Fire brigades ask us for a small tracked firefighting robot that can enter burning warehouses, tunnels and yards where crews can't stay.
It must drag in its own hoses, throw water by remote control and come out again.

1. Volume and cost: 60 a year, at a works cost of 30,000 euros or less.
2. Maker: we are a vehicle fabrication and machine shop. No tool or pattern for one piece may cost over 2,000 euros, and two fitters assemble each robot.
3. Size: it passes a 1,050 mm opening, is at most 1,900 mm long and 1,350 mm high with everything fitted, and weighs at most 320 kg for a van's tail lift.
4. Travel: 1.1 m/s on the level, a 30 degree slope without hoses, a 150 mm step, and 150 mm of clearance between the tracks.
5. Hoses: it overcomes 1,200 N of hose drag on dry, level concrete.
6. Water: two hoses with DN65 instantaneous couplings; at least 20 L/s from 8 bar at the inlet; surges to 15 bar. The operator changes from jet to an 80 degree fog.
7. Aim: 25 degrees to either side and from level to 60 degrees up. The aim holds if power fails.
8. Recoil: it stays put against its own jet on dry concrete. The nozzle and its support withstand 1,600 N.
9. Sight: day and thermal pictures from at least 1,000 mm above ground. The camera's support takes a 200 N push.
10. Energy: one hour of work per charge, from our 48 V chargers.
11. Environment: outdoor, wet, IP65. Near flames, its upper body is cooled while it has water.
12. Safety and recovery: a stop control on the body; a dead robot can be freed by hand and towed; a front tow point for 2,500 N.

# The design

**What the water and the ground ask for**

I budget 250 kg, a weight of 2,450 N. A 30 degree slope then takes 1,230 N, and I allow 250 N for rolling. The hoses take 1,200 N on the level, a friction of 1,200 / 2,450 = 0.49.

The jet sets the other load. If 5.5 of the 8 bar reach the tip, water leaves at 33 m/s. At 25 L/s the recoil is 25 × 33 = 830 N. The structure must carry 1,600 N.

**A nozzle low in the nose**

A monitor on the roof has the freest view, but its pivot would stand about 0.95 m up. A surge to 15 bar brings the recoil close to 1,600 N (830 × 15 / 8), and that is 1,520 N m of overturning moment. With the mass centre an estimated 550 mm ahead of the rear road wheels, the weight resists with only 2,450 × 0.55 = 1,350 N m. I put the monitor in a slot in the nose, with its pivot at 545 mm: 870 N m. The water main then runs straight along the hull from the tail and needs one elbow.

The price is a forked hull front and a pan of only 30 degrees to either side.

**Drives that fit beside the slot**

A motor, brake and reducer in line would be about 336 mm long. Two of them don't fit across a hull 526 mm wide inside. Right-angle reducers put the motors lengthwise, and each reducer fits the 113 mm between slot side and hull side.

The track's cord runs at a radius of 120 mm on the sprocket. The slope needs (1,230 + 250) × 0.12 / 2 = 89 N m a side. A 1,500 W motor of 4.8 N m through 30:1 gives about 130 N m, so both tracks pull 2,170 N. At 100 rpm the robot runs at 1.26 m/s. The 6 N m brakes hold about 1,500 N a track.

Each sprocket has its own shaft in two 6007 bearings, so track tension stays off the reducer. Two runs at 1,450 N plus the rated pull of 1,080 N make at most 4.0 kN. The overhang raises this to 4.0 × 87 / 49 = 7.1 kN on the outer bearing, which is rated at 16 kN. At the peak pull of 2,170 N a track it carries 5.1 × 87 / 49 = 9.1 kN, against a static rating of about 10 kN.

**Keeping the tracks down and tight**

Rigid wheels would be cheaper, but one stone would lift a whole side. Three swing arms a side, on bought coil-over dampers, let each wheel pair move. The arms hang between two 5 mm S355 plates, 39 mm apart. Four M12 bolts hold each frame to stubs on the hull.

The rear idler sits on a lever. A 4.5 N/mm spring, compressed from 324 to 180 mm, presses it with 650 N. I estimate 1,450 N in the track, above the rated pull, so the idler stays off its backstop until the drives pull harder.

The front damper spring is the hard-worked piece: 180 N/mm × 31 mm = 5.6 kN at full bump, about 1,170 MPa in its 8 mm wire. Its supplier must confirm that.

**Turning and tilting under pressure**

At 15 bar the water lifts the rotating bend with 1.5 × π/4 × 70² = 5.8 kN. A needle thrust bearing takes this, and two thin radial bearings take the jet's moment. Their centres are 54 mm apart and the jet acts 138 mm above the upper one, which carries 1.6 × 192 / 54 = 5.7 kN of its 13 kN.

Spur gears would need brakes to hold the aim. Worms with a lead angle of 4.8 degrees hold it themselves.

- **Pan:** the recoil passes through the axis. An error of 5 mm makes 8 N m, and the drive gives 4 × 0.3 × 48 = 58 N m.
- **Tilt:** the nozzle's weight makes under 10 N m, and the drive gives 4 × 0.3 × 36 = 43 N m. The drag of the ball's seal and of its trunnions under water pressure must be measured.
- **Fog:** a 300 N actuator draws the nozzle's sleeve back 35 mm and frees the cone that a fixed baffle spreads.

Dowels in both worm wheels stop the travel, also when cranked by hand. The ring round the baffle is π/4 × (57² − 43²) = 1,100 mm². With a contraction of about 0.68 it passes 25 L/s.

**Made without dear tools**

At 60 a year, the tooling limit rules out a moulded cover, and plastic would suffer near flames. The cover is 1.5 mm DC01, laser cut, folded in flat facets and welded. The hull is laser-cut steel, 4 mm in the floor and slot and 5 mm in the sides.

- **Rotating bend:** its waterway turns and widens inside from 56 to 74 mm, which is slow to machine from a block, so it is sand cast in A356 round one core. It is the only piece that needs a pattern.
- **Arms and gear cases:** milled from aluminium.
- **Wheels, sprockets and the nozzle's round pieces:** turned from aluminium; the sprockets are then milled.
- **Worm wheels:** hobbed bronze, running with hardened stainless worms.
- **Water main:** stainless tube, sawn and welded.
- **Bought:** tracks, dampers, motors, reducers, brakes, couplings, batteries, radios and the camera unit. At 60 a year, developing our own would not fit the cost aim.

**Sight, power and heat**

The camera's 40 × 2 mm square post stands on a folded channel under the thin roof. A 200 N push at the camera's tilt axis gives 200 × 416 / 3,670 = 23 MPa at the post's foot.

I expect 1,200 W on average. One 1,200 Wh pack would leave no reserve, so two lie on the floor, either side of the main.

A solenoid valve behind the tail feeds two spray heads on the roof. Their hoses run outside, so no screwed water joint lies in the hull.

**Leads, stopping and towing**

Leads to the monitor leave the hull through sealed glands, with slack loops where it moves. The stop button drops a relay that cuts the brake coils, drivers and monitor. Two pull handles in the tail release the brakes by wire, and a contact keeps the drivers off meanwhile. On a slope the robot must be chocked first.

The tow plate is 8 mm steel on four M8 bolts. Shims fill the gap to the welded slot.

**Building and changing a track**

The fitters weld and coat the hull, then fit the drives. They build each track frame flat on a bench and bolt it on whole. With the outer wheels and outer drum off and the idler drawn in by its nut, the track slides on sideways. Main, monitor, nose boxes, electrics and cover follow.

The cover comes off after four screws and the two spray hoses, and its leads have slack for unplugging. The batteries are charged in place, since reaching them means lifting the cover with its mast, and then the equipment tray.

**Check against the brief**

1. Cost: not costed; the parts list must be priced against 30,000 euros before release. Folded facets, one pattern and bought drives serve it.
2. Tools and labour: not costed; the bend's pattern and any mould for the track's 62.8 mm pitch are the ones to quote against 2,000 euros. Frames and monitor are built as bench units for two fitters.
3. Size: met, at 916 mm wide (limit 1,050), about 1,720 mm long (1,900), and about 1,190 mm high with the camera tilting (1,350). Mass: estimated at 250 kg and possibly nearer 280 kg; to be weighed.
4. Speed: met by calculation, 1.26 against 1.1 m/s. Slope: drive torque suffices; grip to be tested. Step: to be tested. Clearance: met at ride height, 167 mm under the drain plug for 150; it shrinks as the dampers compress, to 167 − 22 = 145 mm when the hull sinks level until the middle ones bottom, and to less at the tail if it tips back. The buyer must say whether 150 mm has to hold then; if so, the hull must sit higher.
5. Hose drag: the drives suffice; grip to be tested.
6. Couplings: met, two DN65 instantaneous ones at the inlet. Flow: about 25 L/s by calculation; to be tested, as are the fog angle and 15 bar.
7. Aim: met, 30 degrees to either side (25 needed) and 0 to 70 degrees up (60 needed). Holding without power: to be tested under vibration.
8. Recoil: straight ahead it needs a friction of 830 / 2,450 = 0.34, in a 15 bar surge 830 × 15 / 8 / 2,450 = 0.64, and more when panned; to be tested. If it slides in a surge, the inlet needs a relief valve. Only grip holds the robot, so on foam or wet, smooth floors the pump pressure must come down. The 1,600 N load is to be tested.
9. Sight: met, with the camera's axis at 1,112 mm, above the least height of 1,000 mm. The push is to be tested.
10. Energy: met by calculation, 2,400 / 1,200 = 2 hours for the one required. Charging isn't shown: the voltage, current and plug of our 48 V chargers must be checked against the packs and their socket.
11. IP65 and cooling: to be tested.
12. Stop and brake release: provided, to be tested. Tow point: to be tested at 2,500 N.

design.py (build123d, millimetres) builds the pieces and their assembly, and ends with product, the parts list, where each made piece names the folder of its shop programs. Its other words: bodies: what moves as one, the first standing still; joins: how the copies of a body hold; joints: a tree, each at 0 in the pose drawn; stops: copies that meet at the end of a range; loops: pins that close a linkage; couples: gears, screws, belts and cables; rolls: how it runs on the floor; springs: their two ends; cables: drawn only; order: each copy with the way it comes from, and how far; show: about six seconds of the product at work; along: threaded on before the wire is fixed; bends: pressed aside as the other moves; yearly: how many are made in a year; spec: the ratings, loads, sizes and flows of such a product; drives: what moves each axis; tools: tool points with their payload. Part 1 of 5:

FILE: design.py
"""Tracked firefighting robot. x runs to the robot's left, y to its tail, z up."""
import math
from functools import cache, partial

from build123d import *


SIDES = (-1, 1)  # right, left
X, Y, Z = Vector(1, 0, 0), Vector(0, 1, 0), Vector(0, 0, 1)
UP = (Align.CENTER, Align.CENTER, Align.MIN)
CUT = Mode.SUBTRACT
CLEAR = {3: 3.4, 4: 4.5, 5: 5.5, 6: 6.6, 8: 9, 10: 11, 12: 13.5}
PITCH = {3: 0.5, 4: 0.7, 5: 0.8, 6: 1, 8: 1.25, 10: 1.5, 12: 1.75, 16: 2}
SEAT_GRIP, PAN_GRIP, BUSH_GRIP, SHAFT_GRIP = 0.02, 0.04, 0.06, 0.01  # interference of bearings and bronze bushes in aluminium, and of bearings on shafts

# ---- Tracks and wheels; places in the side view are (y, z)
TRACK_X, TRACK_W = 368, 180
BAND_T, RIB_H, RIB_ROOT, RIB_TOP = 12, 8, 24, 19
CORD = 5  # the cord lies so far from the band's inner face
LUGS, LUG_H, LUG_ROOT, LUG_TIP, LUG_W = 44, 20, 38, 14, 52
LUG_SUNK = 3  # the root is measured so far inside the band
WHEEL_R, WHEEL_W, WHEEL_GAP, WHEEL_WEB = 80, 40, 54, 10
ROAD_Z = WHEEL_R + BAND_T + RIB_H
SPROCKET, SPROCKET_R, SPROCKET_T, SPROCKET_TEETH = (-455, 285), 115, 12, 12
SPROCKET_ROOT, SPROCKET_RIM, MUD_SLOT = 72, 81, 20  # each gap runs on through the rim as a slot, so that the lug presses mud out to the drums' holes
GAP_W, GAP_PLAY, FLANK_R, TOOTH_TIP_R = 28, 0.6, 20, 2  # the flanks fall away behind the path of the lug's tip, also while they drive
DRUM_WEB, DRUM_HOLES = 8, (66, 16)  # the holes' circle and their diameter
DRUM_BORE, DRUM_PILOT, DRUM_TAP, DRUM_SCREWS = 100, 2, 16, [(99, a) for a in range(15, 360, 60)]
IDLER = (335, 272)
ROAD_Y, ROAD_PITCH = -285, 415
WHEELS = [(ROAD_Y + k * ROAD_PITCH, ROAD_Z) for k in range(3)] + [IDLER]
TREAD_GROOVES = (11, 26)
AXLE_D, AXLE_THREAD, AXLE_END, AXLE_FLATS, AXLE_WASHER = 20, 16, 63, 19, 3
WHEEL_BEARING, CIRCLIP_GROOVE, BEARING_GAP = (20, 47, 14), (49.5, 1.85), 18  # 6204-2RS and DIN 472
HUB_T = BEARING_GAP + 2 * WHEEL_BEARING[2]

# ---- Track frames and suspension
FRAME_T, FRAME_GAP = 5, 39
FRAME_OUTLINE = [(-296, 226, 20), (-296, 276, 20), (-48, 282, 20), (-14, 329, 20), (205, 324, 20), (279, 228, 20), (355, 228, 20), (385, 243, 20), (467, 218, 20), (467, 181, 20),
                 (335, 181, 20), (308, 165, 20), (275, 165, 20), (238, 186, 20), (200, 186, 20), (165, 207, 20), (-130, 200, 20), (-160, 187, 20), (-205, 187, 20)]
ARM_T, ARM_WEB, ARM_ROOT, ARM_TIP, HUB_R, BOSS_R, EYE_ROOT, EYE_R, ARM_FILLET = 35.8, 16, 20, 16, 30, 21, 17, 11, 11
WHEEL_SEAT = WHEEL_BEARING[1] - SEAT_GRIP
PIVOTS = [(-180, 210), (215, 208), (292, 186), (388, 221)]  # the swing arms from the front, and the idler's lever
EYES = [(-193, 262), (138, 171), (260, 268), (317, 315)]
FRAME_BOLTS = [(-270, 250), (-95, 222), PIVOTS[1], (446, 202)]  # the third one's spacer is the middle arm's pivot; the track's lugs pass over the last at full droop
FRAME_TIES, TIE_D, TIE_TAP = [(-232, 258), (416, 202)], 16, 13  # they keep a frame together while it is off the hull
DAMPER_LEANS = (0, 141, 179)  # from the arm's eye to the anchor
DAMPER_L, DAMPER_BUMP, SPRING_SEATS, DAMPER_END, BUFFER_L = 180, 16, (22, 152), 119, 16  # at ride height
PISTON, DAMPER_GUIDE = (84, 92), 107  # the piston's faces, and the start of the rod's guide
# Wire, N/mm, free length and droop travel, from the front. At ride height the springs press with 2,700, 350 and 700 N, which balances the track's tension
# and the sprung weight of 780, 300 and 170 N. From there the wheels drop 15, 8 and 15 mm and rise 36, 22 and 55
SPRING_D, SPRINGS = 29, {"Damper": (8, 180, 145, 8), "Middle damper": (5.5, 35, 140, 8), "Rear damper": (7, 100, 137, 5)}
PIVOT_D, PIVOT_SPIGOT, ANCHOR_D, ANCHOR_SPIGOT = 20, 16, 12, 10
DAMPER_PIN, CLEVIS_PIN = (10, 28, 8, 1), (8, 16, 6, 0.7)  # diameter, the fork's width, and the groove and thickness of its DIN 6799 clip
EYE_BUSH, LEVER_BUSH, CLIP_PLAY = (10, 12, 15), (8, 10, 6), 0.3  # the bushes are to ISO 3547
STUB_D, STUB_TAP, STUB_SPIGOT, SPACER_BORE = 40, 25, (20, 4), CLEAR[12]

# ---- Track tensioner
# A spring on a rod keeps 1,450 N in the track, and 1,340 with the front wheel at full bump. That is more than the drive's rated pull of 1,080 N,
# so the idler stays off its backstop and the run under the sprocket stays taut. The idler's swing gives 6 mm of loop for droop and takes up 29.
# The sleeve in the spring is the backstop against the peak pull. To change the track, the two nuts behind it are backed off and the end nut draws the idler in.
LEVER_WEB, LEVER_EYE_R, TENSION_TRAVEL = 7.6, 9, (-12, 85)
SWIVEL, SWIVEL_D, SWIVEL_FLATS = (50, 313), 30, 14
TENSION_ROD_AT, TENSION_ROD_L, STOP_SLEEVE, SPRING_WASHER = 17, 355, (18, 4.5, 168), (9, 28, 3)  # the sleeve's diameter, wall and length
TENSION_SPRING = (4, 28, 4.5, 324)  # wire, outside, N/mm and free length
CLEVIS, CLEVIS_L = 16, 32  # DIN 71752 G8 x 16

# ---- Hull
HULL_X, SIDE_T, HULL_T, FLOOR_Z, FLOOR_T, TAIL_Y, TAIL_TOP = 268, 5, 4, 172, 4, 514.5, 466.5
SLOT_X, SLOT_Y = 146, -352
PRONG_Y, CHIN_Y, CHIN_Z, PRONG_TOP, PRONG_PLATE_T = -600, -500, 224, 378, 8
LID_Y, LID_GLAND, SIDE_PEAK_Y = -450, 28, -240
FOAM, RIM_GAP = 15, 11  # the cover's seal, free and squeezed by the hull's edge
HULL_RIB_T, HULL_RIB_TOP, HULL_RIB_HUMP = 8, 240, 62
NOSE_Y, NOSE_Z, NOSE_X, NOSE_T = -610, (220, 383), (142, 274), 2
NOSE_SCREWS = [(x, z) for x in (191, 247) for z in (240, 335)]
LAMP_X, LAMP_UP, LAMP_SCREWS = 207, 34, 60
TOW_Z, TOW_T, TOW_R, TOW_H, TOW_Y, TOW_TIP = 220, 8, 12, 58, (-590, -535), -655
TOW_BOLTS = [(-574, 261), (-551, 261)]
TOW_SHIMS, TOW_SHIM_T, TOW_HOLE = 3, 0.5, 10  # a side's leaves when bracket and slot are true to size; the fitter takes as many as fill the gap
TOW_X = SLOT_X - TOW_SHIMS * TOW_SHIM_T
RAIL_Y, RAIL_X, RAIL_W, RAIL_T = (-35, 325), (50, 256), 40, 12
GLANDS = [(-75, 440), (40, 470), (90, 470)]  # (x, z) in the slot's wall
ISOLATOR, CHARGE_SOCKET, VENT = (-170, 330), (170, 330), (90, 330)  # (x, z) in the tail
TAIL_SCREWS = [(s * 200, 430) for s in SIDES]
VALVE_GLAND, DRAIN = (-50, 335), (200, 485)  # (x, z) in the tail and (x, y) in the floor

# ---- Track drives; heights are measured outward from the hull's side
DRIVE_BEARING = (35, 62, 14)  # 6007-2RS
DRIVE_BEARINGS_AT, SEAL_AT, HOUSING_L, HOUSING_D, HOUSING_FLANGE, HOUSING_PCD = (6, 55), 72, 79, 78, (128, 12), 104
SHAFT_END_D, SHAFT_END, SEAL_D, SHAFT_FLANGE_D, SPROCKET_PCD = 32, -75, 40, 78, 62
SHROUD_D, SHROUD_END, SHROUD_GAP = 84, 90, 0.5  # the housing reaches over the shaft's flange: a labyrinth, packed with grease, ahead of the seal
SPROCKET_AT = TRACK_X - HULL_X - SPROCKET_T / 2
DRIVE_KEY, DRIVE_KEY_AT = (50, 10, 8), -40
REDUCER, REDUCER_NECK, MOTOR_X, MOTOR_D, MOTOR_L, DRIVE_RATIO = (116, 100), 140, 212, 96, 200, 30
MOTOR_HOLES, BRAKE_PCD, BRAKE_L = 80, 72, 36.3
# Each brake has a hand release, on a wire from a pull handle in the tail, so that a dead robot can be pushed or towed on its tracks
BRAKE_D, RELEASE_PIVOT, RELEASE_LEVER, RELEASE_STROKE, RELEASE_GUIDE = 87, 14, 93, 20, 40

# ---- Cover; corners of the left half, on the outside
COVER_T = 1.5
CREASE, DECK_SLOPE, DECK_END = (-342, 515), 0.29, -460
ROOF_Z, ROOF_Y, ROOF_FRONT, BROW, BACK_TOP = 695, (45, 440), (-205, 668), (-295, 633), (475, 657)
WAIST_X, WAIST_FRONT, WAIST_TAIL_Z, SKIRT_X, SKIRT_DROP, SKIRT_FRONT = 240, -270, 497, 365, 71, -158
COVER_Y = TAIL_Y + COVER_T
NOTCH = [(NOSE_X[0], DECK_END), (NOSE_X[0], -440), (100, -372)]
RIM_SCREW, BOSS_D, BOSS_TAP = (-405, 460), 16, 11
POST_Y, POST_W, POST_WALL, POST_TOP, POST_FOOT, POST_FOOT_T, POST_SCREWS, CAMERA_PLATE, CAMERA_PLATE_T = -22, 40, 2, 989, 90, 8, 68, 116, 4
POST_HOLE = 24  # for the camera's lead
BEAM, BEAM_H, BEAM_T, BEAM_NOTCH = (330, 104), 60, 3, 20  # carries the post under the roof; its two legs run on below the eaves to the flanks
LIGHT_BAR_Y, LIGHT_BAR_SCREWS = -185, 190
BEACON_Y, BEACON_SCREWS, POLE_Y, POLE_SCREWS = 320, 32, 405, 30
AERIAL, AERIAL_Z, AERIAL_BOX = (230, 425), 655, (44, 34)
LEAD_GLANDS = [(-1, AERIAL[1], 613), (1, AERIAL[1], 613), (-1, 450, 610)]  # side, y and z of one gland for each aerial and one for the light bar
HOOD, HOOD_TOP, HOOD_FOOT, HOOD_H = (120, 385), (28, 56), (44, 98), 36
SPRAY_BLOCK, SPRAY_BLOCK_END, SPRAY_INLET_Z, SPRAY_BORE = (20, 30), 42, 12, 6  # under each hood
CAMERA_PCD, CAMERA_BASE_H, CAMERA_AXIS_Z, CAMERA_SPAN, CAMERA_DIP = 80, 55, 119, 160, 11
CAMERA_WINDOW, CAMERA_LID, CAMERA_CAP = 28, 13, -48  # the windows' diameter, the depth of the head's lid, and the seam of each housing's rear cap

# ---- Water main
PIPE_D, PIPE_WALL, PIPE_Z, ELBOW_R = 76, 3, 235, 63.5  # DN65, short-radius elbow
NIPPLE_Y, NIPPLE_L, NIPPLE_BORE, NIPPLE_THREAD = 430, 165, 60, 25
BRANCH_AT, BRANCH_FACE, BRANCH_SEAL = 118, (24, 2), (13.74, 20.57, 2.03)  # behind the tail, with a spot face to ISO 1179 for a bonded seal
VALVE_FLATS, VALVE_PORTS, VALVE_H, HOSE_END_L = 28, 16, 70, 28
G_INLET, G_BRANCH, G_HOSE = (75.18, 2.309), (13.16, 1.337), (9.73, 0.907)  # G2 1/2, G1/4 and G1/8
GROMMET_HOLE, SADDLE_HOLE = 84, 77
SEAT_Z, SEAT_T, FLANGE_D, FLANGE_T, GASKET_T = 279, 10, 140, 14, 2
FLANGE_BOLTS = [(59, a) for a in (30, 150, 210, 330)]

# ---- Monitor
JET_FORCE = 1600  # newtons, the structure's rating; of 8 bar at the inlet about 5.5 reach the tip, which gives 25 L/s at 33 m/s
PAN_Y, BALL_Y, BALL_Z, NOZZLE_RISE = -512, -565, 545, 7
BASE_Z = SEAT_Z + SEAT_T + FLANGE_T + GASKET_T
BASE_H, BASE_FLANGE_T, BASE_WAIST, PAN_CASE_H, PAN_CASE_R, PAN_ROOM_R, PAN_NECK_BORE = 57, 12, 100, 59, 63, 52, 84
PAN_GROOVES, PAN_GROOVE = (20, 28, 36), (3, 1, 40)  # heights; width, depth and run-out diameter
PAN_SEAL, WEEP_Z, WEEP_D = (75, 90, 8), -20, 3
PAN_SWING, TILT_RANGE = 30, (0, 70)  # to either side, and above level
PAN_PILOT, PAN_COLLAR, PAN_STOP, PAN_STOP_AT = 8.5, (44.5, -1), (10, 16), (35.5, 6.5)  # a dowel in the wheel's collar swings in a window of the base's pilot
TILT_STOP, TILT_STOP_R, TILT_SLOT, TILT_SLOT_AT = (8, 30), 24, (8.4, 6), 140  # a dowel in the wheel swings in a slot in the case's floor, and the cover keeps it there
PAN_Z = BASE_Z + BASE_H
PAN_SCREWS = [(57.5, a) for a in (0, 55, 90, 125, 180, 225, 315)]
# Two radial bearings take the jet's moment, and a needle thrust bearing on the worm wheel the water's lift, 5.8 kN at 15 bar.
# The case's web, between the thrust bearing and the upper radial one, alone locates the riser; the lower bearing floats in the base.
PAN_BEARING, PAN_BEARINGS_AT, PAN_RELIEF = (70, 90, 10), (-14, 40), 0.3  # 61814-2RS; the web clears the upper one's inner ring
THRUST_BEARING, THRUST_WASHER_T, PAN_END_PLAY, PAN_FLOAT = (70, 95, 4), 1, 0.2, 1  # AXK 7095 between two AS 7095
PAN_SEAT, PAN_SLIP_SEAT, PAN_WHEEL_BORE, SPIGOT_D = PAN_BEARING[1] - PAN_GRIP, PAN_BEARING[1] + 0.03, PAN_BEARING[0] + 0.1, PAN_BEARING[0] - 0.02
PAN_KEY, PAN_KEY_AT, PAN_LEAD_IN, PAN_CASE_TAP = (22, 6, 6), 14, 0.8, 15
MODULE, WORM_D, WORM_TEETH_L, BACKLASH, PAN_TEETH, TILT_TEETH, GEAR_W, MESH_Z = 2, 24, 36, 0.2, 48, 36, 16, 21
LEAD_ANGLE = math.degrees(math.atan(MODULE / WORM_D))
PAN_MESH, TILT_MESH = (math.ceil(5 * (MODULE * z / math.cos(math.radians(LEAD_ANGLE)) + WORM_D)) / 10 for z in (PAN_TEETH, TILT_TEETH))  # centre distances, up to the next tenth
THRUST_AT = MESH_Z + GEAR_W / 2
PAN_WEB_Z, PAN_WEB_BORE = THRUST_AT + THRUST_BEARING[2] + 2 * THRUST_WASHER_T + PAN_END_PLAY, PAN_BEARING[0] + 2
WORM_BORE, WORM_JOURNAL, WORM_BUSH_L, WORM_FLOOR, WORM_FLAT, WORM_FLAT_L = 30, 12, 12, -38, 4.5, 18
GEAR_MOTOR, GEAR_MOTOR_H, GEAR_MOTOR_HOLES, CAN_AT, CAN_END = 42, 32, 31, (12, 16), 98
WORM_SEAL, TRUNNION_SEAL = (12, 22, 7), (20, 32, 5)  # DIN 3760 AS
MOTOR_RING, MOTOR_RECESS = (30, 1.5), (34.2, 1.15)  # an O-ring round the worm's bush, under each gear motor
WORM_EFFICIENCY = 0.3  # with its plain thrust faces
TILT_CASE_R, TILT_ROOM_R, TILT_CASE_H, TILT_FLOOR, TILT_PILOT, TILT_LEAN = 48, 40, 42, 10, TRUNNION_SEAL[1], 15
EAR_SPIGOT = (TILT_PILOT - 0.03, 3)  # cut with the trunnion's bore; it centres the tilt case
TILT_COVER_T, COVER_SPIGOT, COVER_HUB, COVER_RING, COVER_GROOVE = 4, 6, (26, 3), (76, 2), (38.4, -4.2, -1.5)  # the groove's radius and flanks
KNOB_END, KNOB_D, KNOB_L = {PAN_CASE_R: -52, TILT_CASE_R: -54}, 40, 20
KNOB_FLUTES, FLUTE_D, FLUTE_DEEP = 6, 16, 3
COVER_SCREWS = [(44, a) for a in (20, 160, 270)]
BALL_R, BALL_FLAT, BALL_BORE, NECK_R, NECK_L = 47, 45, 50, 40, 118
BALL_MOUTH, BALL_LIP = 44, 1  # stays inside the O-ring at both of the tilt's stops
SOCKET_RISE, SOCKET_R, SOCKET_CORE, SOCKET_RIM = 35, 56, 82, -12.5
BALL_SEAL_AT, BALL_SEAL_W, BALL_GAP, SOCKET_RELIEF = -18.2, 5, 0.2, 30  # the groove's lip stands so close to the ball, and opens at this angle
RISER_R, RISER_WALL, RISER_BORE = 46, 9, 56
RISER_RIB, RISER_RIB_AT = (5, 3), 88  # the radius and height of the bead that runs up both sides of the bend and over its crown
EAR_X, EAR_R, TRUNNION_D, SQUARE, SQUARE_DEEP = 60.2, 30, 20, 16, 12
EAR_SCREWS = [(24, TILT_LEAN - 90 + SOCKET_RISE + a) for a in (-90, 0, 90)]
NOZZLE_THREAD, BARREL_AT, BARREL_END, BARREL_D = (60, 2), 85, 329.5, 56.8
NOZZLE_D, SLEEVE_AT, NOZZLE_TIP, SLEEVE_TRAVEL, SLEEVE_PIN = 72, 155, 372, 35, 240  # drawn back, the sleeve's tip stands 1 behind the throat's lip
GUIDE_D, GUIDE_END = 66, 190  # the barrel's guide for the sleeve's skirt
SLEEVE_GROOVES, SLEEVE_STEP = (187, 258, 285), 312
RELIEF_D, RELIEF_END, SEAL_LEAD_IN = 60, 250, 15  # the sleeve's screw holes open into a relief that passes clear over the O-ring
TIP_D, TIP_BORE, FOG_TEETH, FOG_NOTCH = 62, 57, 12, (6, 4)
# The waterway narrows only toward the tip: 1,960 mm2 in the barrel, 1,650 at the spider, 1,290 in the throat, 1,100 round the baffle
SPIDER_AT, SPIDER_T, SPIDER_R, SPIDER_HUB, SPIDER_VANE = 304, 10, 26.2, 7, 3
THROAT_THREAD, THROAT_D, THROAT_END, THROAT_PIN = (54, 1), 42, 338, (4, 3)
BAFFLE_D, BAFFLE_AT, BAFFLE_RIM, FLARE, STEM_D, STEM_THREAD, STEM_TAIL = 43, 347, 5, 60, 11, 8, 8
ACTUATOR_X, ACTUATOR_PAD, ACTUATOR_SCREWS = 38, (46, NECK_L), (56, 72)

# ---- Electrics
BATTERY, BATTERY_X, BATTERY_SCREWS = (165, 330, 180), 135, 110
TRAY_POST_X, TRAY_POST_L, TRAY, TRAY_T = 238, 200, (500, 400), 4
RAIL_TOP = FLOOR_Z + FLOOR_T + RAIL_T
TRAY_Y, TRAY_Z = sum(RAIL_Y) / 2, RAIL_TOP + TRAY_POST_L
# length, width and height of each sealed unit, and its places on the tray
UNITS = {"Motor driver": ((150, 95, 45), [(s * 135, -125) for s in SIDES]), "Converter": ((130, 75, 35), [(-145, 10)]),
         "Contactor": ((54, 54, 62), [(-170, 125)]), "Fuse holder": ((70, 32, 34), [(-50, 150)]),
         "Controller": ((130, 90, 35), [(135, 125)]), "Video radio": ((80, 60, 25), [(-5, 70)]), "Safety relay": ((90, 40, 40), [(2, -25)])}
SOCKET_ROW, SOCKET_H = 20, 18
BOARD_PLUGS = {"pan": (-48, -34), "tilt": (-24, -34), "sleeve": (0, -34), "right lamp": (26, -34), "left lamp": (46, -34),
               "supply": (-50, 34), "bus": (-8, 34), "light bar": (16, 34), "beacon": (32, 34), "valve": (48, 34)}
BOARD, BOARD_T, BOARD_AT, BOARD_HOLES, STANDOFF_L = (140, 90), 1.6, (145, 0), (130, 80), 10


# ======== Helpers
def polar(r, degrees):
    return Vector(r * math.cos(math.radians(degrees)), r * math.sin(math.radians(degrees)))


def corners(width, depth):
    return [(a * width / 2, b * depth / 2) for a in SIDES for b in SIDES]


def at(origin, z=Z, x=None):
    """A place whose z axis points along z."""
    return Location(Plane(origin, x_dir=x, z_dir=z))


def across(x, spot, way=1):
    """A place in the side view, with its z axis across the robot."""
    return at((x, *tuple(spot)[:2]), X * way, Y)


def outline(points, plane=Plane.XY):
    """A face from its corners; a third number rounds a corner, or chamfers it if negative."""
    spots, runs = [Vector(p[0], p[1]) for p in points], []
    for k, (p, spot) in enumerate(zip(points, spots)):
        size = p[2] if len(p) > 2 else 0
        back, on = (spots[k - 1] - spot).normalized(), (spots[(k + 1) % len(spots)] - spot).normalized()
        half = math.radians(back.get_angle(on)) / 2
        leg = size / math.tan(half) if size > 0 else -size
        crown = spot + (back + on).normalized() * (size / math.sin(half) - size) if size > 0 else None
        runs.append((spot + back * leg, crown, spot + on * leg))
    edges = []
    for (a, crown, b), (c, _, _) in zip(runs, runs[1:] + runs[:1]):
        if (b - a).length > 1e-6:
            edges.append(Edge.make_line(a, b) if crown is None else Edge.make_three_point_arc(a, crown, b))
        if (c - b).length > 1e-6:
            edges.append(Edge.make_line(b, c))
    face = Face(Wire(edges))
    return plane * (face if face.normal_at().Z > 0 else -face)


def section(points):
    """Half the section of a round piece, as (radius, height)."""
    return outline(points, Plane.XZ)


def wrap(circles, grow=0):
    """The taut band round circles (centre, radius) that are listed anticlockwise."""
    circles = [(Vector(*c), r + grow) for c, r in circles]
    turns = [math.degrees(math.atan2((d - c).Y, (d - c).X) - math.acos((r - q) / (d - c).length)) for (c, r), (d, q) in zip(circles, circles[1:] + circles[:1])]
    edges = []
    for k, (c, r) in enumerate(circles):
        a, b, (d, q) = turns[k - 1], turns[k], circles[(k + 1) % len(circles)]
        edges.append(Edge.make_three_point_arc(c + polar(r, a), c + polar(r, a + (b - a) % 360 / 2), c + polar(r, b)))
        edges.append(Edge.make_line(c + polar(r, b), d + polar(q, b)))
    return Wire(edges)


def bore(d, depth, *places):
    """Flat-bottomed holes, each down the z axis of its place."""
    with Locations(*places):
        Cylinder(d / 2, depth, align=(Align.CENTER, Align.CENTER, Align.MAX), mode=CUT)


def lead_in(d, size, *places):
    """Chamfers on the mouths of holes, each down the z axis of its place."""
    with Locations(*places):
        Cone(d / 2, d / 2 + size, size, align=(Align.CENTER, Align.CENTER, Align.MAX), mode=CUT)


def tapped(d, depth, *places):
    """Blind tapped holes with their drill's run-out, each down the z axis of its place."""
    core, deep = (d - PITCH[d]) / 2, depth + 2 * PITCH[d]
    hole = Solid.revolve(section([(0, 0), (d / 2, 0), (d / 2, -depth), (core, -depth), (core, -deep), (0, -deep - 0.6 * core)]), 360, Axis.Z)
    with Locations(*places):
        add(hole, mode=CUT)


def normal(facet):
    return sum((a.cross(b) for a, b in zip(facet, facet[1:] + facet[:1])), Vector()).normalized()


def facets(inside, *polygons):
    """Flat faces of a sheet, turned so that they look away from the point inside."""
    polygons = [[Vector(*p) for p in polygon] for polygon in polygons]
    return [f if normal(f).dot(sum(f, Vector()) / len(f) - Vector(*inside)) > 0 else f[::-1] for f in polygons]


def lay_out(faces, t, beside=(), r=None):
    """Each face is folded from an earlier one, at an inner radius of r, or t. Gives the flat parts that are left between
    folds and weld seams, and the folds as (parent, child, start, end, angle)."""
    sides = lambda face: list(zip(face, face[1:] + face[:1]))
    shared = {}
    for i, face in enumerate(faces):
        for k, (a, b) in enumerate(sides(face)):
            for j, other in enumerate([*faces, *beside]):
                if any((p - b).length + (q - a).length < 0.01 for p, q in sides(other)):
                    n, m = normal(face), normal(other)
                    shared.setdefault((i, k), (j, math.atan2(n.cross(m).dot((b - a).normalized()), n.dot(m))))
    edge_of = {(i, j): k for (i, k), (j, _) in shared.items()}
    parents = {j: min(i for i, other in edge_of if other == j) for j in range(1, len(faces))}
    bent = {(i, edge_of[i, j]) for pair in parents.items() for i, j in (pair, pair[::-1])}
    flats, folds = [], []
    for i, face in enumerate(faces):
        n, lines = normal(face), []
        for k, (a, b) in enumerate(sides(face)):
            way, angle = (b - a).normalized(), shared.get((i, k), (0, 0))[1]
            back = ((r or t) + t * (angle > 0)) * math.tan(abs(angle) / 2) if (i, k) in bent else t * math.tan(max(angle, 0) / 2) + 0.05 * ((i, k) in shared)
            lines.append((a + n.cross(way) * back, way))
        flats.append([[b + v * ((a - b).cross(u).dot(n) / v.cross(u).dot(n))] for (a, u), (b, v) in zip(lines[-1:] + lines, lines)])
    for j, i in parents.items():
        k, m = edge_of[i, j], edge_of[j, i]
        corner = lambda f, v: flats[f][v % len(flats[f])]
        start, way = corner(i, k)[-1], (corner(i, k + 1)[0] - corner(i, k)[-1]).normalized()
        low, high = max(start.dot(way), corner(j, m + 1)[0].dot(way)), min(corner(i, k + 1)[0].dot(way), corner(j, m)[-1].dot(way))
        for f, v, step, stop in ((i, k, -1, low), (i, k + 1, 1, high), (j, m + 1, 1, low), (j, m, -1, high)):
            tip = corner(f, v)[0]
            if abs(stop - tip.dot(way)) > 1e-6 and (f, (v - (step < 0)) % len(flats[f])) not in bent:  # a slanted corner is eased back to the fold's end
                corner(f, v)[:] = [tip + way * (stop - tip.dot(way)), tip + (corner(f, v + step)[0] - tip).normalized() * 10][::step]
        folds.append((i, j, *[start + way * (stop - start.dot(way)) for stop in (low, high)], shared[i, k][1]))
    return [[p for corner in flat for p in corner] for flat in flats], folds


def folded(faces, t, beside=(), r=None):
    """The flats and folds of a sheet whose outside lies on the faces."""
    flats, folds = lay_out(faces, t, beside, r)
    solids = [Solid.extrude(Face(Wire.make_polygon(flat)), normal(flat) * -t) for flat in flats]
    for i, _, a, b, angle in folds:
        n = normal(flats[i])
        axis = Axis(a - n * (t + (r or t)), b - a) if angle > 0 else Axis(a + n * (r or t), a - b)
        solids.append(Solid.revolve(Face(Wire.make_polygon([a, b, b - n * t, a - n * t])), math.degrees(abs(angle)), axis))
    return solids[0].fuse(*solids[1:], tol=1e-4)


def on_plane(three, y, z):
    """The point at y and z on the plane through three points."""
    n = (three[1] - three[0]).cross(three[2] - three[0])
    return Vector(three[0].X - (n.Y * (y - three[0].Y) + n.Z * (z - three[0].Z)) / n.X, y, z)


def sided(s, *points):
    return [Vector(s * p.X, p.Y, p.Z) for p in (Vector(*q) for q in points)]


def both(*points):
    """A face that is symmetric about the middle, from its left half."""
    return sided(1, *points) + sided(-1, *points)[::-1]


# ======== Standard parts
@cache
def make_screw(kind, d, length):
    """ISO 4762 cap screw, ISO 7380 button head, or ISO 4017 hexagon bolt."""
    key = {3: 2.5, 4: 3, 5: 4, 6: 5, 8: 6, 10: 8}.get(d)
    with BuildPart() as screw:
        if kind == "ISO4017":
            flats, high = {8: (13, 5.3), 12: (18, 7.5)}[d]
            with BuildSketch():
                RegularPolygon(flats / 2, 6, major_radius=False)
            extrude(amount=high)
        else:
            head, high = ({3: 5.5, 4: 7, 5: 8.5, 6: 10, 8: 13, 10: 16}[d], d) if kind == "ISO4762" else ({4: 7.6, 5: 9.5, 6: 10.5, 8: 14}[d], 0.55 * d)
            revolve(section([(0, 0), (head / 2, 0), (head / 2, high, -0.1 * d if kind == "ISO4762" else 0.9 * high), (0, high)]), Axis.Z)
            with BuildSketch(Plane.XY.offset(high)):
                RegularPolygon((key if kind == "ISO4762" else 0.63 * d) / 2, 6, major_radius=False)
            extrude(amount=-0.55 * high, mode=CUT)
        revolve(section([(0, 0), (0, -length), (d / 2, -length, -0.075 * d), (d / 2, 0)]), Axis.Z)
    return screw.part


@cache
def make_nut(d, flats, high):
    with BuildPart() as nut:
        with BuildSketch():
            RegularPolygon(flats / 2, 6, major_radius=False)
            Circle(d / 2, mode=CUT)
        extrude(amount=high)
    return nut.part


@cache
def make_lock_nut(d):
    """ISO 7040, with its nylon insert."""
    flats, high, top = {8: (13, 6.8, 9.2), 16: (24, 14.8, 19.6)}[d]
    with BuildPart() as nut:
        add(make_nut(d, flats, high))
        revolve(section([(d / 2, high), (0.47 * flats, high), (0.47 * flats, top, -0.07 * flats), (d / 2, top)]), Axis.Z)
    return nut.part


@cache
def make_ring(inner, outer, high):
    """A bearing ring, seal, spring or pin, standing on z = 0."""
    with BuildPart() as ring:
        revolve(section([(inner / 2, 0), (outer / 2, 0), (outer / 2, high), (inner / 2, high)]), Axis.Z)
    return ring.part


def make_dome_nut():
    """DIN 1587 M8."""
    with BuildPart() as nut:
        add(make_nut(8, 13, 6.4))
        revolve(section([(4, 6.4), (6.15, 6.4), (6.15, 16, 6), (0, 16), (0, 11), (4, 9.6)]), Axis.Z)
    return nut.part


def make_dowel(d, length):
    """ISO 2338, standing on z = 0."""
    with BuildPart() as dowel:
        revolve(section([(0, 0), (d / 2, 0, -0.1 * d), (d / 2, length, -0.1 * d), (0, length)]), Axis.Z)
    return dowel.part


def make_eye_pin(d, fork, groove, t):
    """Headed clevis pin, h11, with a groove for its clip; z = 0 is the fork's middle."""
    r, head, clip = d / 2 - 0.025, -fork / 2, fork / 2 + CLIP_PLAY
    with BuildPart() as pin:
        revolve(section([(0, head - 2.5), (d / 2 + 2, head - 2.5, -0.5), (d / 2 + 2, head), (r, head), (r, clip), (groove / 2, clip), (groove / 2, clip + t + 0.05), (r, clip + t + 0.05),
                         (r, clip + 3.5, -0.6), (0, clip + 3.5)]), Axis.Z)
    return pin.part


def make_e_clip(groove, t):
    """DIN 6799, open toward +x."""
    with BuildPart() as clip:
        add(make_ring(groove, 2 * groove, t))
        with Locations((groove, 0)):
            Box(2 * groove, 0.85 * groove, 3 * t, mode=CUT)
    return clip.part


def make_lip_seal(d, outside, wide):
    """DIN 3760 AS; the open side, with the sprung lip, faces the bearings at z = 0."""
    r, seat = d / 2, outside / 2
    case, lip = min(3, 0.4 * (seat - r)), min(2.8, 0.4 * (seat - r))
    with BuildPart() as seal:
        revolve(section([(seat - case, 0), (seat, 0, -0.6), (seat, wide, -0.6), (r, wide), (r, wide - 0.7), (r + lip / 2, wide - 2), (r, 2), (r + lip / 2, 0.4), (r + lip, 0.4), (r + lip, wide - 2),
                         (seat - case, wide - 2)]), Axis.Z)
    return seal.part


def make_rod(d, length):
    """A threaded rod or set screw, from z = 0 down."""
    with BuildPart() as rod:
        revolve(section([(0, 0), (0, -length), (d / 2, -length, -0.1 * d), (d / 2, 0)]), Axis.Z)
    return rod.part


@cache
def make_bearing_ring(size, outer):
    """The outer ring carries the balls and the two recessed seals."""
    d, outside, wide = size
    race, seal = d / 2 + 0.16 * (outside - d), outside / 2 - 0.14 * (outside - d)
    if not outer:
        return make_ring(d, 2 * race, wide)
    with BuildPart() as ring:
        revolve(section([(race + 0.05, 0.5), (seal, 0.5), (seal, 0), (outside / 2, 0), (outside / 2, wide), (seal, wide), (seal, wide - 0.5), (race + 0.05, wide - 0.5)]), Axis.Z)
    return ring.part


@cache
def make_circlip(inner, outer, t):
    with BuildPart() as clip:
        add(make_ring(inner, outer, t))
        with Locations((outer / 2, 0)):
            Box(outer, 0.15 * inner, 3 * t, mode=CUT)
    return clip.part


@cache
def make_bush(d, outside, length, flange):
    """Flanged composite bush; the flange stands on z = 0."""
    wall = (outside - d) / 2
    with BuildPart() as bush:
        revolve(section([(d / 2, wall), (flange / 2, wall), (flange / 2, 0), (outside / 2, 0), (outside / 2, wall - length, -0.3), (d / 2, wall - length)]), Axis.Z)
    return bush.part


@cache
def make_o_ring(inner, cord):
    with BuildPart() as ring:
        Torus((inner + cord) / 2, cord / 2)
    return ring.part


@cache
def make_key(length, wide, high):
    """DIN 6885 A, along x, standing on z = 0."""
    with BuildPart() as key:
        with BuildSketch():
            SlotOverall(length, wide)
        extrude(amount=high)
    return key.part


# ======== Running gear
LOOP = [(SPROCKET, SPROCKET_R), (WHEELS[0], WHEEL_R), (WHEELS[2], WHEEL_R), (IDLER, WHEEL_R)]
ANCHORS = [tuple(Vector(*eye) + polar(DAMPER_L, lean))[:2] for eye, lean in zip(EYES, DAMPER_LEANS)]
TENSION_WAY = Vector(*EYES[3]) - Vector(*SWIVEL)
CORD_LINE = wrap(LOOP, CORD)
LUG_PITCH = CORD_LINE.length / LUGS


def on_track(along, out):
    """The point so far along the cord, and so far outside the band's inner face."""
    part = along / CORD_LINE.length % 1
    return CORD_LINE.position_at(part) - Z.cross(CORD_LINE.tangent_at(part)) * (out - CORD)


SPROCKET_TURN = X.get_signed_angle(on_track(LUG_PITCH, 0) - Vector(*SPROCKET), Z)


def make_track():
    rib = [(-RIB_ROOT / 2, BAND_T), (-RIB_TOP / 2, BAND_T + RIB_H), (RIB_TOP / 2, BAND_T + RIB_H), (RIB_ROOT / 2, BAND_T)]
    lug = [(-LUG_ROOT / 2, LUG_SUNK), (LUG_ROOT / 2, LUG_SUNK), (LUG_TIP / 2, -LUG_H), (-LUG_TIP / 2, -LUG_H)]
    tread = Wire.make_polygon([on_track(k * LUG_PITCH / 2 + along, out) for k in range(2 * LUGS) for along, out in rib])
    lugs = []
    for k in range(LUGS):
        root, out = on_track(k * LUG_PITCH, 0), on_track(k * LUG_PITCH, 1) - on_track(k * LUG_PITCH, 0)
        lugs.append(outline(lug, Plane(root, x_dir=out.cross(Z), z_dir=Z)))
    with BuildPart() as track:
        extrude(Face(tread, [wrap(LOOP)]), TRACK_W / 2, both=True)
        add([Solid.extrude(Pos(0, 0, -LUG_W / 2) * face, Z * LUG_W) for face in lugs])
    return track.part


def make_sprocket():
    """z = 0 is the track's middle; the teeth are as wide as the lugs that they drive."""
    half, web = WHEEL_GAP / 2, SPROCKET_T / 2
    tip, narrow, slope = SPROCKET_R - LUG_H, LUG_TIP / 2 + GAP_PLAY, (LUG_ROOT - LUG_TIP) / 2 / (LUG_H + LUG_SUNK)
    crest, mouth = SPROCKET_R - TOOTH_TIP_R, LUG_ROOT / 2 + 6
    side = [(SPROCKET_R + 2, mouth, 0), (crest, mouth, 0), (crest, narrow + slope * (crest - tip), TOOTH_TIP_R), (tip + (GAP_W / 2 - narrow) / slope, GAP_W / 2, FLANK_R),
            (tip, GAP_W / 2, 8), (SPROCKET_RIM + 3, MUD_SLOT / 2, 8), (SPROCKET_ROOT, MUD_SLOT / 2, 8)]
    gap = outline(side + [(x, -y, r) for x, y, r in side[::-1]])
    with BuildPart() as sprocket:
        revolve(section([(SEAL_D / 2 + 0.05, -web, -0.5), (SPROCKET_RIM, -web, 4), (SPROCKET_RIM, -half, -0.5), (SPROCKET_R + 1, -half), (SPROCKET_R + 1, half),
                         (SPROCKET_RIM, half, -0.5), (SPROCKET_RIM, web, 4), (SEAL_D / 2 + 0.05, web, -0.5)]), Axis.Z)
        with BuildSketch(Plane.XY.offset(-half)):
            Circle(SPROCKET_R)
            with PolarLocations(0, SPROCKET_TEETH):
                add(gap, mode=CUT)
            with PolarLocations(SPROCKET_PCD / 2, 6):
                Circle(CLEAR[8] / 2, mode=CUT)
        extrude(amount=WHEEL_GAP, mode=Mode.INTERSECT)
        tapped(8, DRUM_TAP, *[at(polar(*p) + Z * s * half, Z * s) for s in SIDES for p in DRUM_SCREWS])
    return sprocket.part


def make_drum():
    """One on each side of the sprocket carries the band and guides the lugs; z = 0 is the face toward the track's middle."""
    with BuildPart() as drum:
        revolve(section([(DRUM_BORE / 2, -DRUM_PILOT), (SPROCKET_RIM - 0.05, -DRUM_PILOT, -0.5), (SPROCKET_RIM - 0.05, 0), (SPROCKET_R, 0, -3), (SPROCKET_R, WHEEL_W, -2),
                         (SPROCKET_R - 6, WHEEL_W, -1), (SPROCKET_R - 7, DRUM_WEB, 1.5), (DRUM_BORE / 2, DRUM_WEB)]), Axis.Z)
        with BuildSketch(Plane.XY.offset(DRUM_WEB)):
            with PolarLocations(DRUM_HOLES[0], SPROCKET_TEETH):
                Circle(DRUM_HOLES[1] / 2)
            with Locations(*[polar(*p) for p in DRUM_SCREWS]):
                Circle(CLEAR[8] / 2)
        extrude(amount=-DRUM_WEB - DRUM_PILOT, mode=CUT)
    return drum.part


def make_wheel():
    """z = 0 is the face toward the track's middle."""
    hub, r = (HUB_T - WHEEL_GAP) / 2, AXLE_D / 2
    grooves = [p for z in TREAD_GROOVES for p in ((WHEEL_R, z), (WHEEL_R - 1, z), (WHEEL_R - 1, z + 3), (WHEEL_R, z + 3))]
    with BuildPart() as wheel:
        revolve(section([(r, hub, -0.5), (14, hub, -0.5), (14, 0, 2), (WHEEL_R, 0, -3), *grooves, (WHEEL_R, WHEEL_W, -3), (WHEEL_R - 9, WHEEL_W, -1), (WHEEL_R - 14, 19, 4),
                         (48, 17), (42, WHEEL_WEB, 2), (r, WHEEL_WEB, -0.3)]), Axis.Z)
    return wheel.part


AXLE_HEAD = WHEEL_GAP / 2 + WHEEL_WEB
AXLE_SHANK = AXLE_HEAD - 3.5  # the thread's relief lies in the outer wheel, so that the thread centres the washer


def make_axle():
    """z = 0 is the track's middle; the head keeps the inner wheel on, and the shank passes through both wheels."""
    r, thread, shank = AXLE_D / 2 - 0.01, AXLE_THREAD / 2, -AXLE_SHANK
    with BuildPart() as axle:
        revolve(section([(0, -AXLE_END), (thread, -AXLE_END, -1.3), (thread, shank - 4), (thread - 1.5, shank - 4), (thread - 1.5, shank),
                         (r, shank, -0.5), (r, AXLE_HEAD), (18, AXLE_HEAD, -0.5), (18, AXLE_HEAD + 6, -1), (11, AXLE_HEAD + 6), (11, AXLE_HEAD + 16, -1), (0, AXLE_HEAD + 16)]), Axis.Z)
        with Locations(*[(s * (AXLE_FLATS / 2 + 5), 0, AXLE_HEAD + 6) for s in SIDES]):
            Box(10, 30, 10, align=UP, mode=CUT)  # spanner flats
    return axle.part


def make_bearing_spacer():
    """Between the inner rings, so that the axle's nut doesn't load the balls"""
    return make_ring(AXLE_D + 0.5, AXLE_D + 8, BEARING_GAP)


def arm_legs(k):
    """The wheel's centre and the eye, seen from the pivot."""
    return Vector(*WHEELS[k]) - Vector(*PIVOTS[k]), Vector(*EYES[k]) - Vector(*PIVOTS[k])


def arm_web(k):
    return ARM_WEB if k < 3 else LEVER_WEB


def eye_bush(k):
    return EYE_BUSH if k < 3 else LEVER_BUSH


def make_arm(k):
    """Swing arms 0 to 2, from the front, and the idler's lever; the pivot is the origin."""
    (wheel, eye), (groove, high), seat = arm_legs(k), CIRCLIP_GROOVE, WHEEL_SEAT / 2
    legs = [[((0, 0), ARM_ROOT), (wheel, ARM_TIP)], [((0, 0), EYE_ROOT), (eye, EYE_R)] if k < 3 else [(wheel, ARM_ROOT), (eye, LEVER_EYE_R)]]
    half = [(seat, BEARING_GAP / 2 - high), (groove / 2, BEARING_GAP / 2 - high), (groove / 2, BEARING_GAP / 2), (seat, BEARING_GAP / 2), (seat, HUB_T / 2 - 0.5), (seat + 0.5, HUB_T / 2), (0, HUB_T / 2)]
    with BuildPart() as arm:
        with BuildSketch():
            add([Face(wrap(leg)) for leg in legs])
            Circle(BOSS_R)
            with Locations(wheel):
                Circle(HUB_R)
            offset(amount=ARM_FILLET)
            offset(amount=-ARM_FILLET)  # rounds the inside corners
        extrude(amount=arm_web(k) / 2, both=True)
        Cylinder(BOSS_R, ARM_T)
        with Locations(wheel):
            Cylinder(HUB_R, HUB_T)
            add(Solid.revolve(section(half + [(r, -z) for r, z in half[::-1]]), 360, Axis.Z), mode=CUT)  # bearing seats, with a circlip groove behind each
        bore(PIVOT_D + 3, ARM_T, (0, 0, ARM_T / 2))
        bore(eye_bush(k)[1], arm_web(k), eye + Z * arm_web(k) / 2)
    return arm.part


PINNED = (0, 2, 3)  # the arms that turn on a pin of their own


def make_frame_plate():
    with BuildPart() as plate:
        with BuildSketch():
            add(outline(FRAME_OUTLINE))
            for spots, d in ((FRAME_BOLTS, SPACER_BORE), (FRAME_TIES, CLEAR[8]), ([PIVOTS[k] for k in PINNED], PIVOT_SPIGOT + 0.2), (ANCHORS + [SWIVEL], ANCHOR_SPIGOT + 0.2)):
                with Locations(*spots):
                    Circle(d / 2, mode=CUT)
        extrude(amount=FRAME_T)
    return plate.part


def make_frame_pin(d, spigot):
    """A shouldered pin that the two frame plates shut in."""
    half, end = FRAME_GAP / 2 - 0.1, FRAME_GAP / 2 + FRAME_T
    with BuildPart() as pin:
        revolve(section([(0, -end), (spigot / 2, -end, -0.5), (spigot / 2, -half), (d / 2 - 0.02, -half, -0.4), (d / 2 - 0.02, half, -0.4), (spigot / 2, half), (spigot / 2, end, -0.5), (0, end)]), Axis.Z)
    return pin.part


def make_frame_spacer():
    r = PIVOT_D / 2 - 0.02
    with BuildPart() as spacer:
        revolve(section([(SPACER_BORE / 2, 0), (r, 0, -0.4), (r, FRAME_GAP, -0.4), (SPACER_BORE / 2, FRAME_GAP)]), Axis.Z)
    return spacer.part


def make_frame_tie():
    with BuildPart() as tie:
        Cylinder(TIE_D / 2, FRAME_GAP, align=UP)
        tapped(8, TIE_TAP, at((0, 0, 0), -Z), (0, 0, FRAME_GAP))
    return tie.part


def make_swivel_pin():
    """The tension rod slides through it along x; the spring and the sleeve stand on one flat, and the end nut meets the other."""
    with BuildPart() as pin:
        add(make_frame_pin(SWIVEL_D, ANCHOR_SPIGOT))
        Box(SWIVEL_FLATS, SWIVEL_D, 2 * FRAME_GAP, mode=Mode.INTERSECT)
        bore(8.5, SWIVEL_FLATS, at((SWIVEL_FLATS / 2, 0, 0), X))
    return pin.part


def make_stop_sleeve():
    d, wall, length = STOP_SLEEVE
    return make_ring(d - 2 * wall, d, length)


def make_clevis():
    """The pin lies along x through the origin; the rod leaves along z."""
    half = CLEVIS / 2
    with BuildPart() as clevis:
        extrude(outline([(-half, -10, -3), (half, -10, -3), (half, 20), (-half, 20)], Plane.YZ), half, both=True)
        Cylinder(7, CLEVIS_L, align=UP)
        Box(half + 0.1, CLEVIS, 2 * CLEVIS, mode=CUT)
        bore(CLEVIS_PIN[0], CLEVIS, at((half, 0, 0), X))
        bore(8, CLEVIS_L - CLEVIS, (0, 0, CLEVIS_L))
    return clevis.part


def make_damper_body():
    """The anchor's eye is the origin, with its pin along x; the rod leaves along z."""
    seat = SPRING_SEATS[0]
    with BuildPart() as body:
        Cylinder(EYE_R, FRAME_GAP - 1, rotation=(0, 90, 0))
        revolve(section([(0, 0), (9, 0), (9, seat - 6), (18, seat - 6, -2), (18, seat), (10, seat), (10, DAMPER_END), (0, DAMPER_END)]), Axis.Z)
        bore(10.1, DAMPER_END - DAMPER_GUIDE, (0, 0, DAMPER_END))
        Cylinder(ANCHOR_D / 2 + 0.02, FRAME_GAP, rotation=(0, 90, 0), mode=CUT)
        bore(16, DAMPER_GUIDE - PISTON[0] + DAMPER_BUMP, (0, 0, DAMPER_GUIDE))
    return body.part


def make_damper_spring(name):
    return make_ring(SPRING_D - SPRINGS[name][0], SPRING_D + SPRINGS[name][0], SPRING_SEATS[1] - SPRING_SEATS[0])


def make_damper_buffer():
    """Rubber on the rod; the body meets it 5 before the end of the travel."""
    end = SPRING_SEATS[1] - 6
    with BuildPart() as buffer:
        revolve(section([(5, end - BUFFER_L), (7.5, end - BUFFER_L), (9, end), (5, end)]), Axis.Z)
    return buffer.part


def make_rebound_buffer(name):
    """Rubber on the piston; it meets the rod's guide at the end of the droop."""
    end = DAMPER_GUIDE - SPRINGS[name][3]
    with BuildPart() as buffer:
        revolve(section([(5, PISTON[1]), (7.5, PISTON[1]), (7.5, end, -0.5), (5, end)]), Axis.Z)
    return buffer.part


def make_damper_rod():
    seat, (low, high), (pin, fork, _, _) = SPRING_SEATS[1], PISTON, DAMPER_PIN
    with BuildPart() as rod:
        revolve(section([(0, low), (7.9, low), (7.9, high), (5, high), (5, seat - 6), (10, seat - 6), (10, seat), (18, seat), (18, seat + 6, -4), (0, seat + 6)]), Axis.Z)
        with BuildSketch(Plane.YZ):
            add(outline([(-9, seat + 2), (9, seat + 2), (9, DAMPER_L + 9, 8.9), (-9, DAMPER_L + 9, 8.9)]))
            with Locations((0, DAMPER_L)):
                Circle(pin / 2, mode=CUT)
        extrude(amount=fork / 2, both=True)
        with Locations((0, 0, seat + 9)):
            Box(ARM_WEB + 0.4, 30, 40, align=UP, mode=CUT)
    return rod.part


# ======== Track drives
def make_drive_housing():
    (flange, t), seat, r = HOUSING_FLANGE, (DRIVE_BEARING[1] - SEAT_GRIP) / 2, HOUSING_D / 2
    shoulder, lip = DRIVE_BEARINGS_AT[1] + DRIVE_BEARING[2], SHAFT_FLANGE_D / 2 + SHROUD_GAP
    with BuildPart() as housing:
        revolve(section([(seat, -3.5, -0.8), (r, -3.5, -0.5), (r, 0), (flange / 2, 0, -0.5), (flange / 2, t, -1), (SHROUD_D / 2, t, 1), (SHROUD_D / 2, SHROUD_END, -0.8),
                         (lip, SHROUD_END, -0.5), (lip, HOUSING_L), (seat, HOUSING_L, -0.8), (seat, SEAL_AT), (seat - 3, SEAL_AT), (seat - 3, shoulder), (seat, shoulder)]), Axis.Z)
        bore(CLEAR[10], t, *[polar(HOUSING_PCD / 2, a) + Z * t for a in range(45, 360, 90)])
    return housing.part


def make_drive_shaft():
    """The seal's land is induction hardened and plunge ground, to DIN 3760, and the shaft is nickel plated."""
    r, clip, shoulder, flange = (DRIVE_BEARING[0] + SHAFT_GRIP) / 2, DRIVE_BEARINGS_AT[0], DRIVE_BEARINGS_AT[1] + DRIVE_BEARING[2], SPROCKET_AT - 12
    with BuildPart() as shaft:
        revolve(section([(0, SHAFT_END), (SHAFT_END_D / 2 - 0.01, SHAFT_END, -1), (SHAFT_END_D / 2 - 0.01, 0), (r, 0, -0.8), (r, clip - 1.6), (r - 1, clip - 1.6), (r - 1, clip), (r, clip), (r, shoulder),
                         (SEAL_D / 2, shoulder, -0.8), (SEAL_D / 2, flange, 1.5), (SHAFT_FLANGE_D / 2, flange, -1), (SHAFT_FLANGE_D / 2, SPROCKET_AT, -0.5), (SEAL_D / 2, SPROCKET_AT),
                         (SEAL_D / 2, SPROCKET_AT + SPROCKET_T + 2, -1.5), (0, SPROCKET_AT + SPROCKET_T + 2)]), Axis.Z)
        with Locations(DRIVE_KEY_PLACE):
            add(make_key(*DRIVE_KEY), mode=CUT)
        bore(8, 12, *[polar(SPROCKET_PCD / 2, a) + Z * SPROCKET_AT for a in range(0, 360, 60)])
    return shaft.part


DRIVE_KEY_PLACE = at((SHAFT_END_D / 2 - 5, 0, DRIVE_KEY_AT), X, Z)

SLEEVE_D, SLEEVE_L = 42, DRIVE_BEARINGS_AT[1] - DRIVE_BEARINGS_AT[0] - DRIVE_BEARING[2]
REDUCER_AXIS = MOTOR_X - HULL_X
REDUCER_TAPS = [polar(HOUSING_PCD / 2, a) - Z * SIDE_T for a in range(45, 360, 90)]
MOTOR_SCREWS = corners(MOTOR_HOLES, MOTOR_HOLES)
BRAKE_SCREWS = [polar(BRAKE_PCD / 2, a) for a in (90, 210, 330)]
REDUCER_INPUT = at((REDUCER_NECK, 0, REDUCER_AXIS), X, Y)


def make_bearing_sleeve():
    return make_ring(DRIVE_BEARING[0] + 1, SLEEVE_D, SLEEVE_L)


def make_reducer():
    """Right-angle reducer; z is the output's axis, and the motor lies along x."""
    (wide, deep), top = REDUCER, -SIDE_T
    with BuildPart() as case:
        with BuildSketch(Plane.XY.offset(top)):
            RectangleRounded(wide, wide, 14)
        extrude(amount=-deep)
        with Locations((0, 0, top)):
            Cylinder(DRIVE_BEARING[1] / 2 - 0.03, DRIVE_BEARINGS_AT[0] - 0.2 - top, align=UP)
        with BuildSketch(Plane(REDUCER_INPUT)):
            Circle(MOTOR_D / 2 - 3)
        extrude(amount=wide / 2 - REDUCER_NECK - 1)
        with BuildSketch(Plane(REDUCER_INPUT)):
            RectangleRounded(MOTOR_D, MOTOR_D, 6)
        extrude(amount=-14)
        bore(54, DRIVE_BEARINGS_AT[0] - top, (0, 0, DRIVE_BEARINGS_AT[0]))
        bore(50.2, deep - 8, (0, 0, top))
        bore(30.2, REDUCER_NECK, REDUCER_INPUT)
        bore(60, 4, REDUCER_INPUT)
        bore(56, 10, (0, 0, top - 10))  # the output's and the input's bearings hold these collars
        bore(36, 10, REDUCER_INPUT * Pos(0, 0, -50))
        bore(10, 18, *REDUCER_TAPS)
        bore(6, 14, *[REDUCER_INPUT * Pos(*p) for p in MOTOR_SCREWS])
    return case.part


def make_reducer_output():
    with BuildPart() as sleeve:
        with Locations((0, 0, -SIDE_T - REDUCER[1] + 8.2)):
            Cylinder(25, REDUCER[1] - 8.4, align=UP)
        with Locations((0, 0, -SIDE_T - 15)):
            Cylinder(27.8, 9.8)
        bore(SHAFT_END_D, -SHAFT_END + 2, (0, 0, 0))
        with Locations((SHAFT_END_D / 2, 0, 0)):
            Box(6.6, DRIVE_KEY[1], -2 * SHAFT_END, mode=CUT)
    return sleeve.part


def make_reducer_input():
    with BuildPart() as sleeve:
        with Locations((0, 0, 26 - REDUCER_NECK)):
            Cylinder(15, REDUCER_NECK - 32, align=UP)
        with Locations((0, 0, -55)):
            Cylinder(17.8, 9.8)
        bore(19, 36, (0, 0, -6))
        with Locations((9.5, 0, -24)):
            Box(5.6, 6, 36, mode=CUT)
    return sleeve.part


def make_motor():
    with BuildPart() as motor:
        with BuildSketch():
            RectangleRounded(MOTOR_D, MOTOR_D, 6)
        extrude(amount=10)
        revolve(section([(0, -3.5), (29.97, -3.5), (29.97, 0), (MOTOR_D / 2 - 1, 0), (MOTOR_D / 2 - 1, MOTOR_L, -2), (0, MOTOR_L)]), Axis.Z)
        revolve(section([(0, -4), (9.6, -4), (9.6, 20), (27.5, 20), (27.5, MOTOR_L - 20), (7.1, MOTOR_L - 20), (7.1, MOTOR_L), (0, MOTOR_L)]), Axis.Z, mode=CUT)
        bore(CLEAR[6], 10, *[(*p, 10) for p in MOTOR_SCREWS])
        bore(4, 10, *[p + Z * MOTOR_L for p in BRAKE_SCREWS])
    return motor.part


def make_motor_rotor():
    with BuildPart() as rotor:
        revolve(section([(0, -40), (9.5, -40, -0.5), (9.5, 20.2), (27, 20.2), (27, MOTOR_L - 20.2), (7, MOTOR_L - 20.2), (7, MOTOR_L + 20, -0.5), (0, MOTOR_L + 20)]), Axis.Z)
        with Locations((9.5, 0, -24)):
            Box(5, 6, 28)  # key
        with Locations((7, 0, MOTOR_L + 10)):
            Box(4, 5, 14)  # key
    return rotor.part


def make_brake():
    with BuildPart() as brake:
        revolve(section([(12.5, 6), (BRAKE_D / 2, 6), (BRAKE_D / 2, BRAKE_L, -0.9), (12.5, BRAKE_L)]), Axis.Z)
        with Locations(*BRAKE_SCREWS):
            Cylinder(4, 7, align=UP)
        bore(4.3, BRAKE_L, *[p + Z * BRAKE_L for p in BRAKE_SCREWS])
        bore(5.1, 4, *[at((0, s * BRAKE_D / 2, RELEASE_PIVOT), Y * s) for s in SIDES])
    return brake.part


def make_brake_lever():
    """The yoke that lifts the brake's armature against its springs; it rocks about x."""
    inside, outside = BRAKE_D / 2 + 2.5, BRAKE_D / 2 + 5.5
    with BuildPart() as lever:
        with BuildSketch(Plane.XZ):
            Circle(outside)
            Rectangle(10, RELEASE_LEVER + 5, align=(Align.CENTER, Align.MIN))
            Circle(inside, mode=CUT)
            with Locations((0, -5)):
                Rectangle(2 * outside, outside, align=(Align.CENTER, Align.MAX), mode=CUT)
        extrude(amount=4, both=True)
        with Locations(*[at((s * (BRAKE_D / 2 - 3.9), 0, 0), X * s) for s in SIDES]):
            Cylinder(2.5, 8, align=UP)
    return lever.part


def make_release_guide():
    """In a 22 mm hole; the tail's face is z = 0."""
    with BuildPart() as guide:
        revolve(section([(4.05, -RELEASE_GUIDE), (10, -RELEASE_GUIDE), (10, -14), (11, -14), (11, 0), (15, 0), (15, 8, -1), (4.05, 8)]), Axis.Z)
    return guide.part


RELEASE_END = -RELEASE_GUIDE - RELEASE_STROKE - 3


def make_release_handle():
    """Pulled out and given a quarter turn, it locks in its guide."""
    with BuildPart() as handle:
        revolve(section([(0, RELEASE_END), (5.5, RELEASE_END), (5.5, RELEASE_END + 3), (4, RELEASE_END + 3), (4, 8), (6, 8), (6, 36), (0, 36)]), Axis.Z)
        with BuildSketch(Plane.XY.offset(30)):
            SlotOverall(56, 14)
        extrude(amount=12)
        fillet(handle.edges().group_by(Axis.Z)[-1], 4)
    return handle.part


def make_brake_disc():
    with BuildPart() as disc:
        revolve(section([(7, 0), (31, 0), (31, 6), (12, 6), (12, 18), (7, 18)]), Axis.Z)
        with Locations((7, 0, 9)):
            Box(4.6, 5, 18, mode=CUT)
    return disc.part
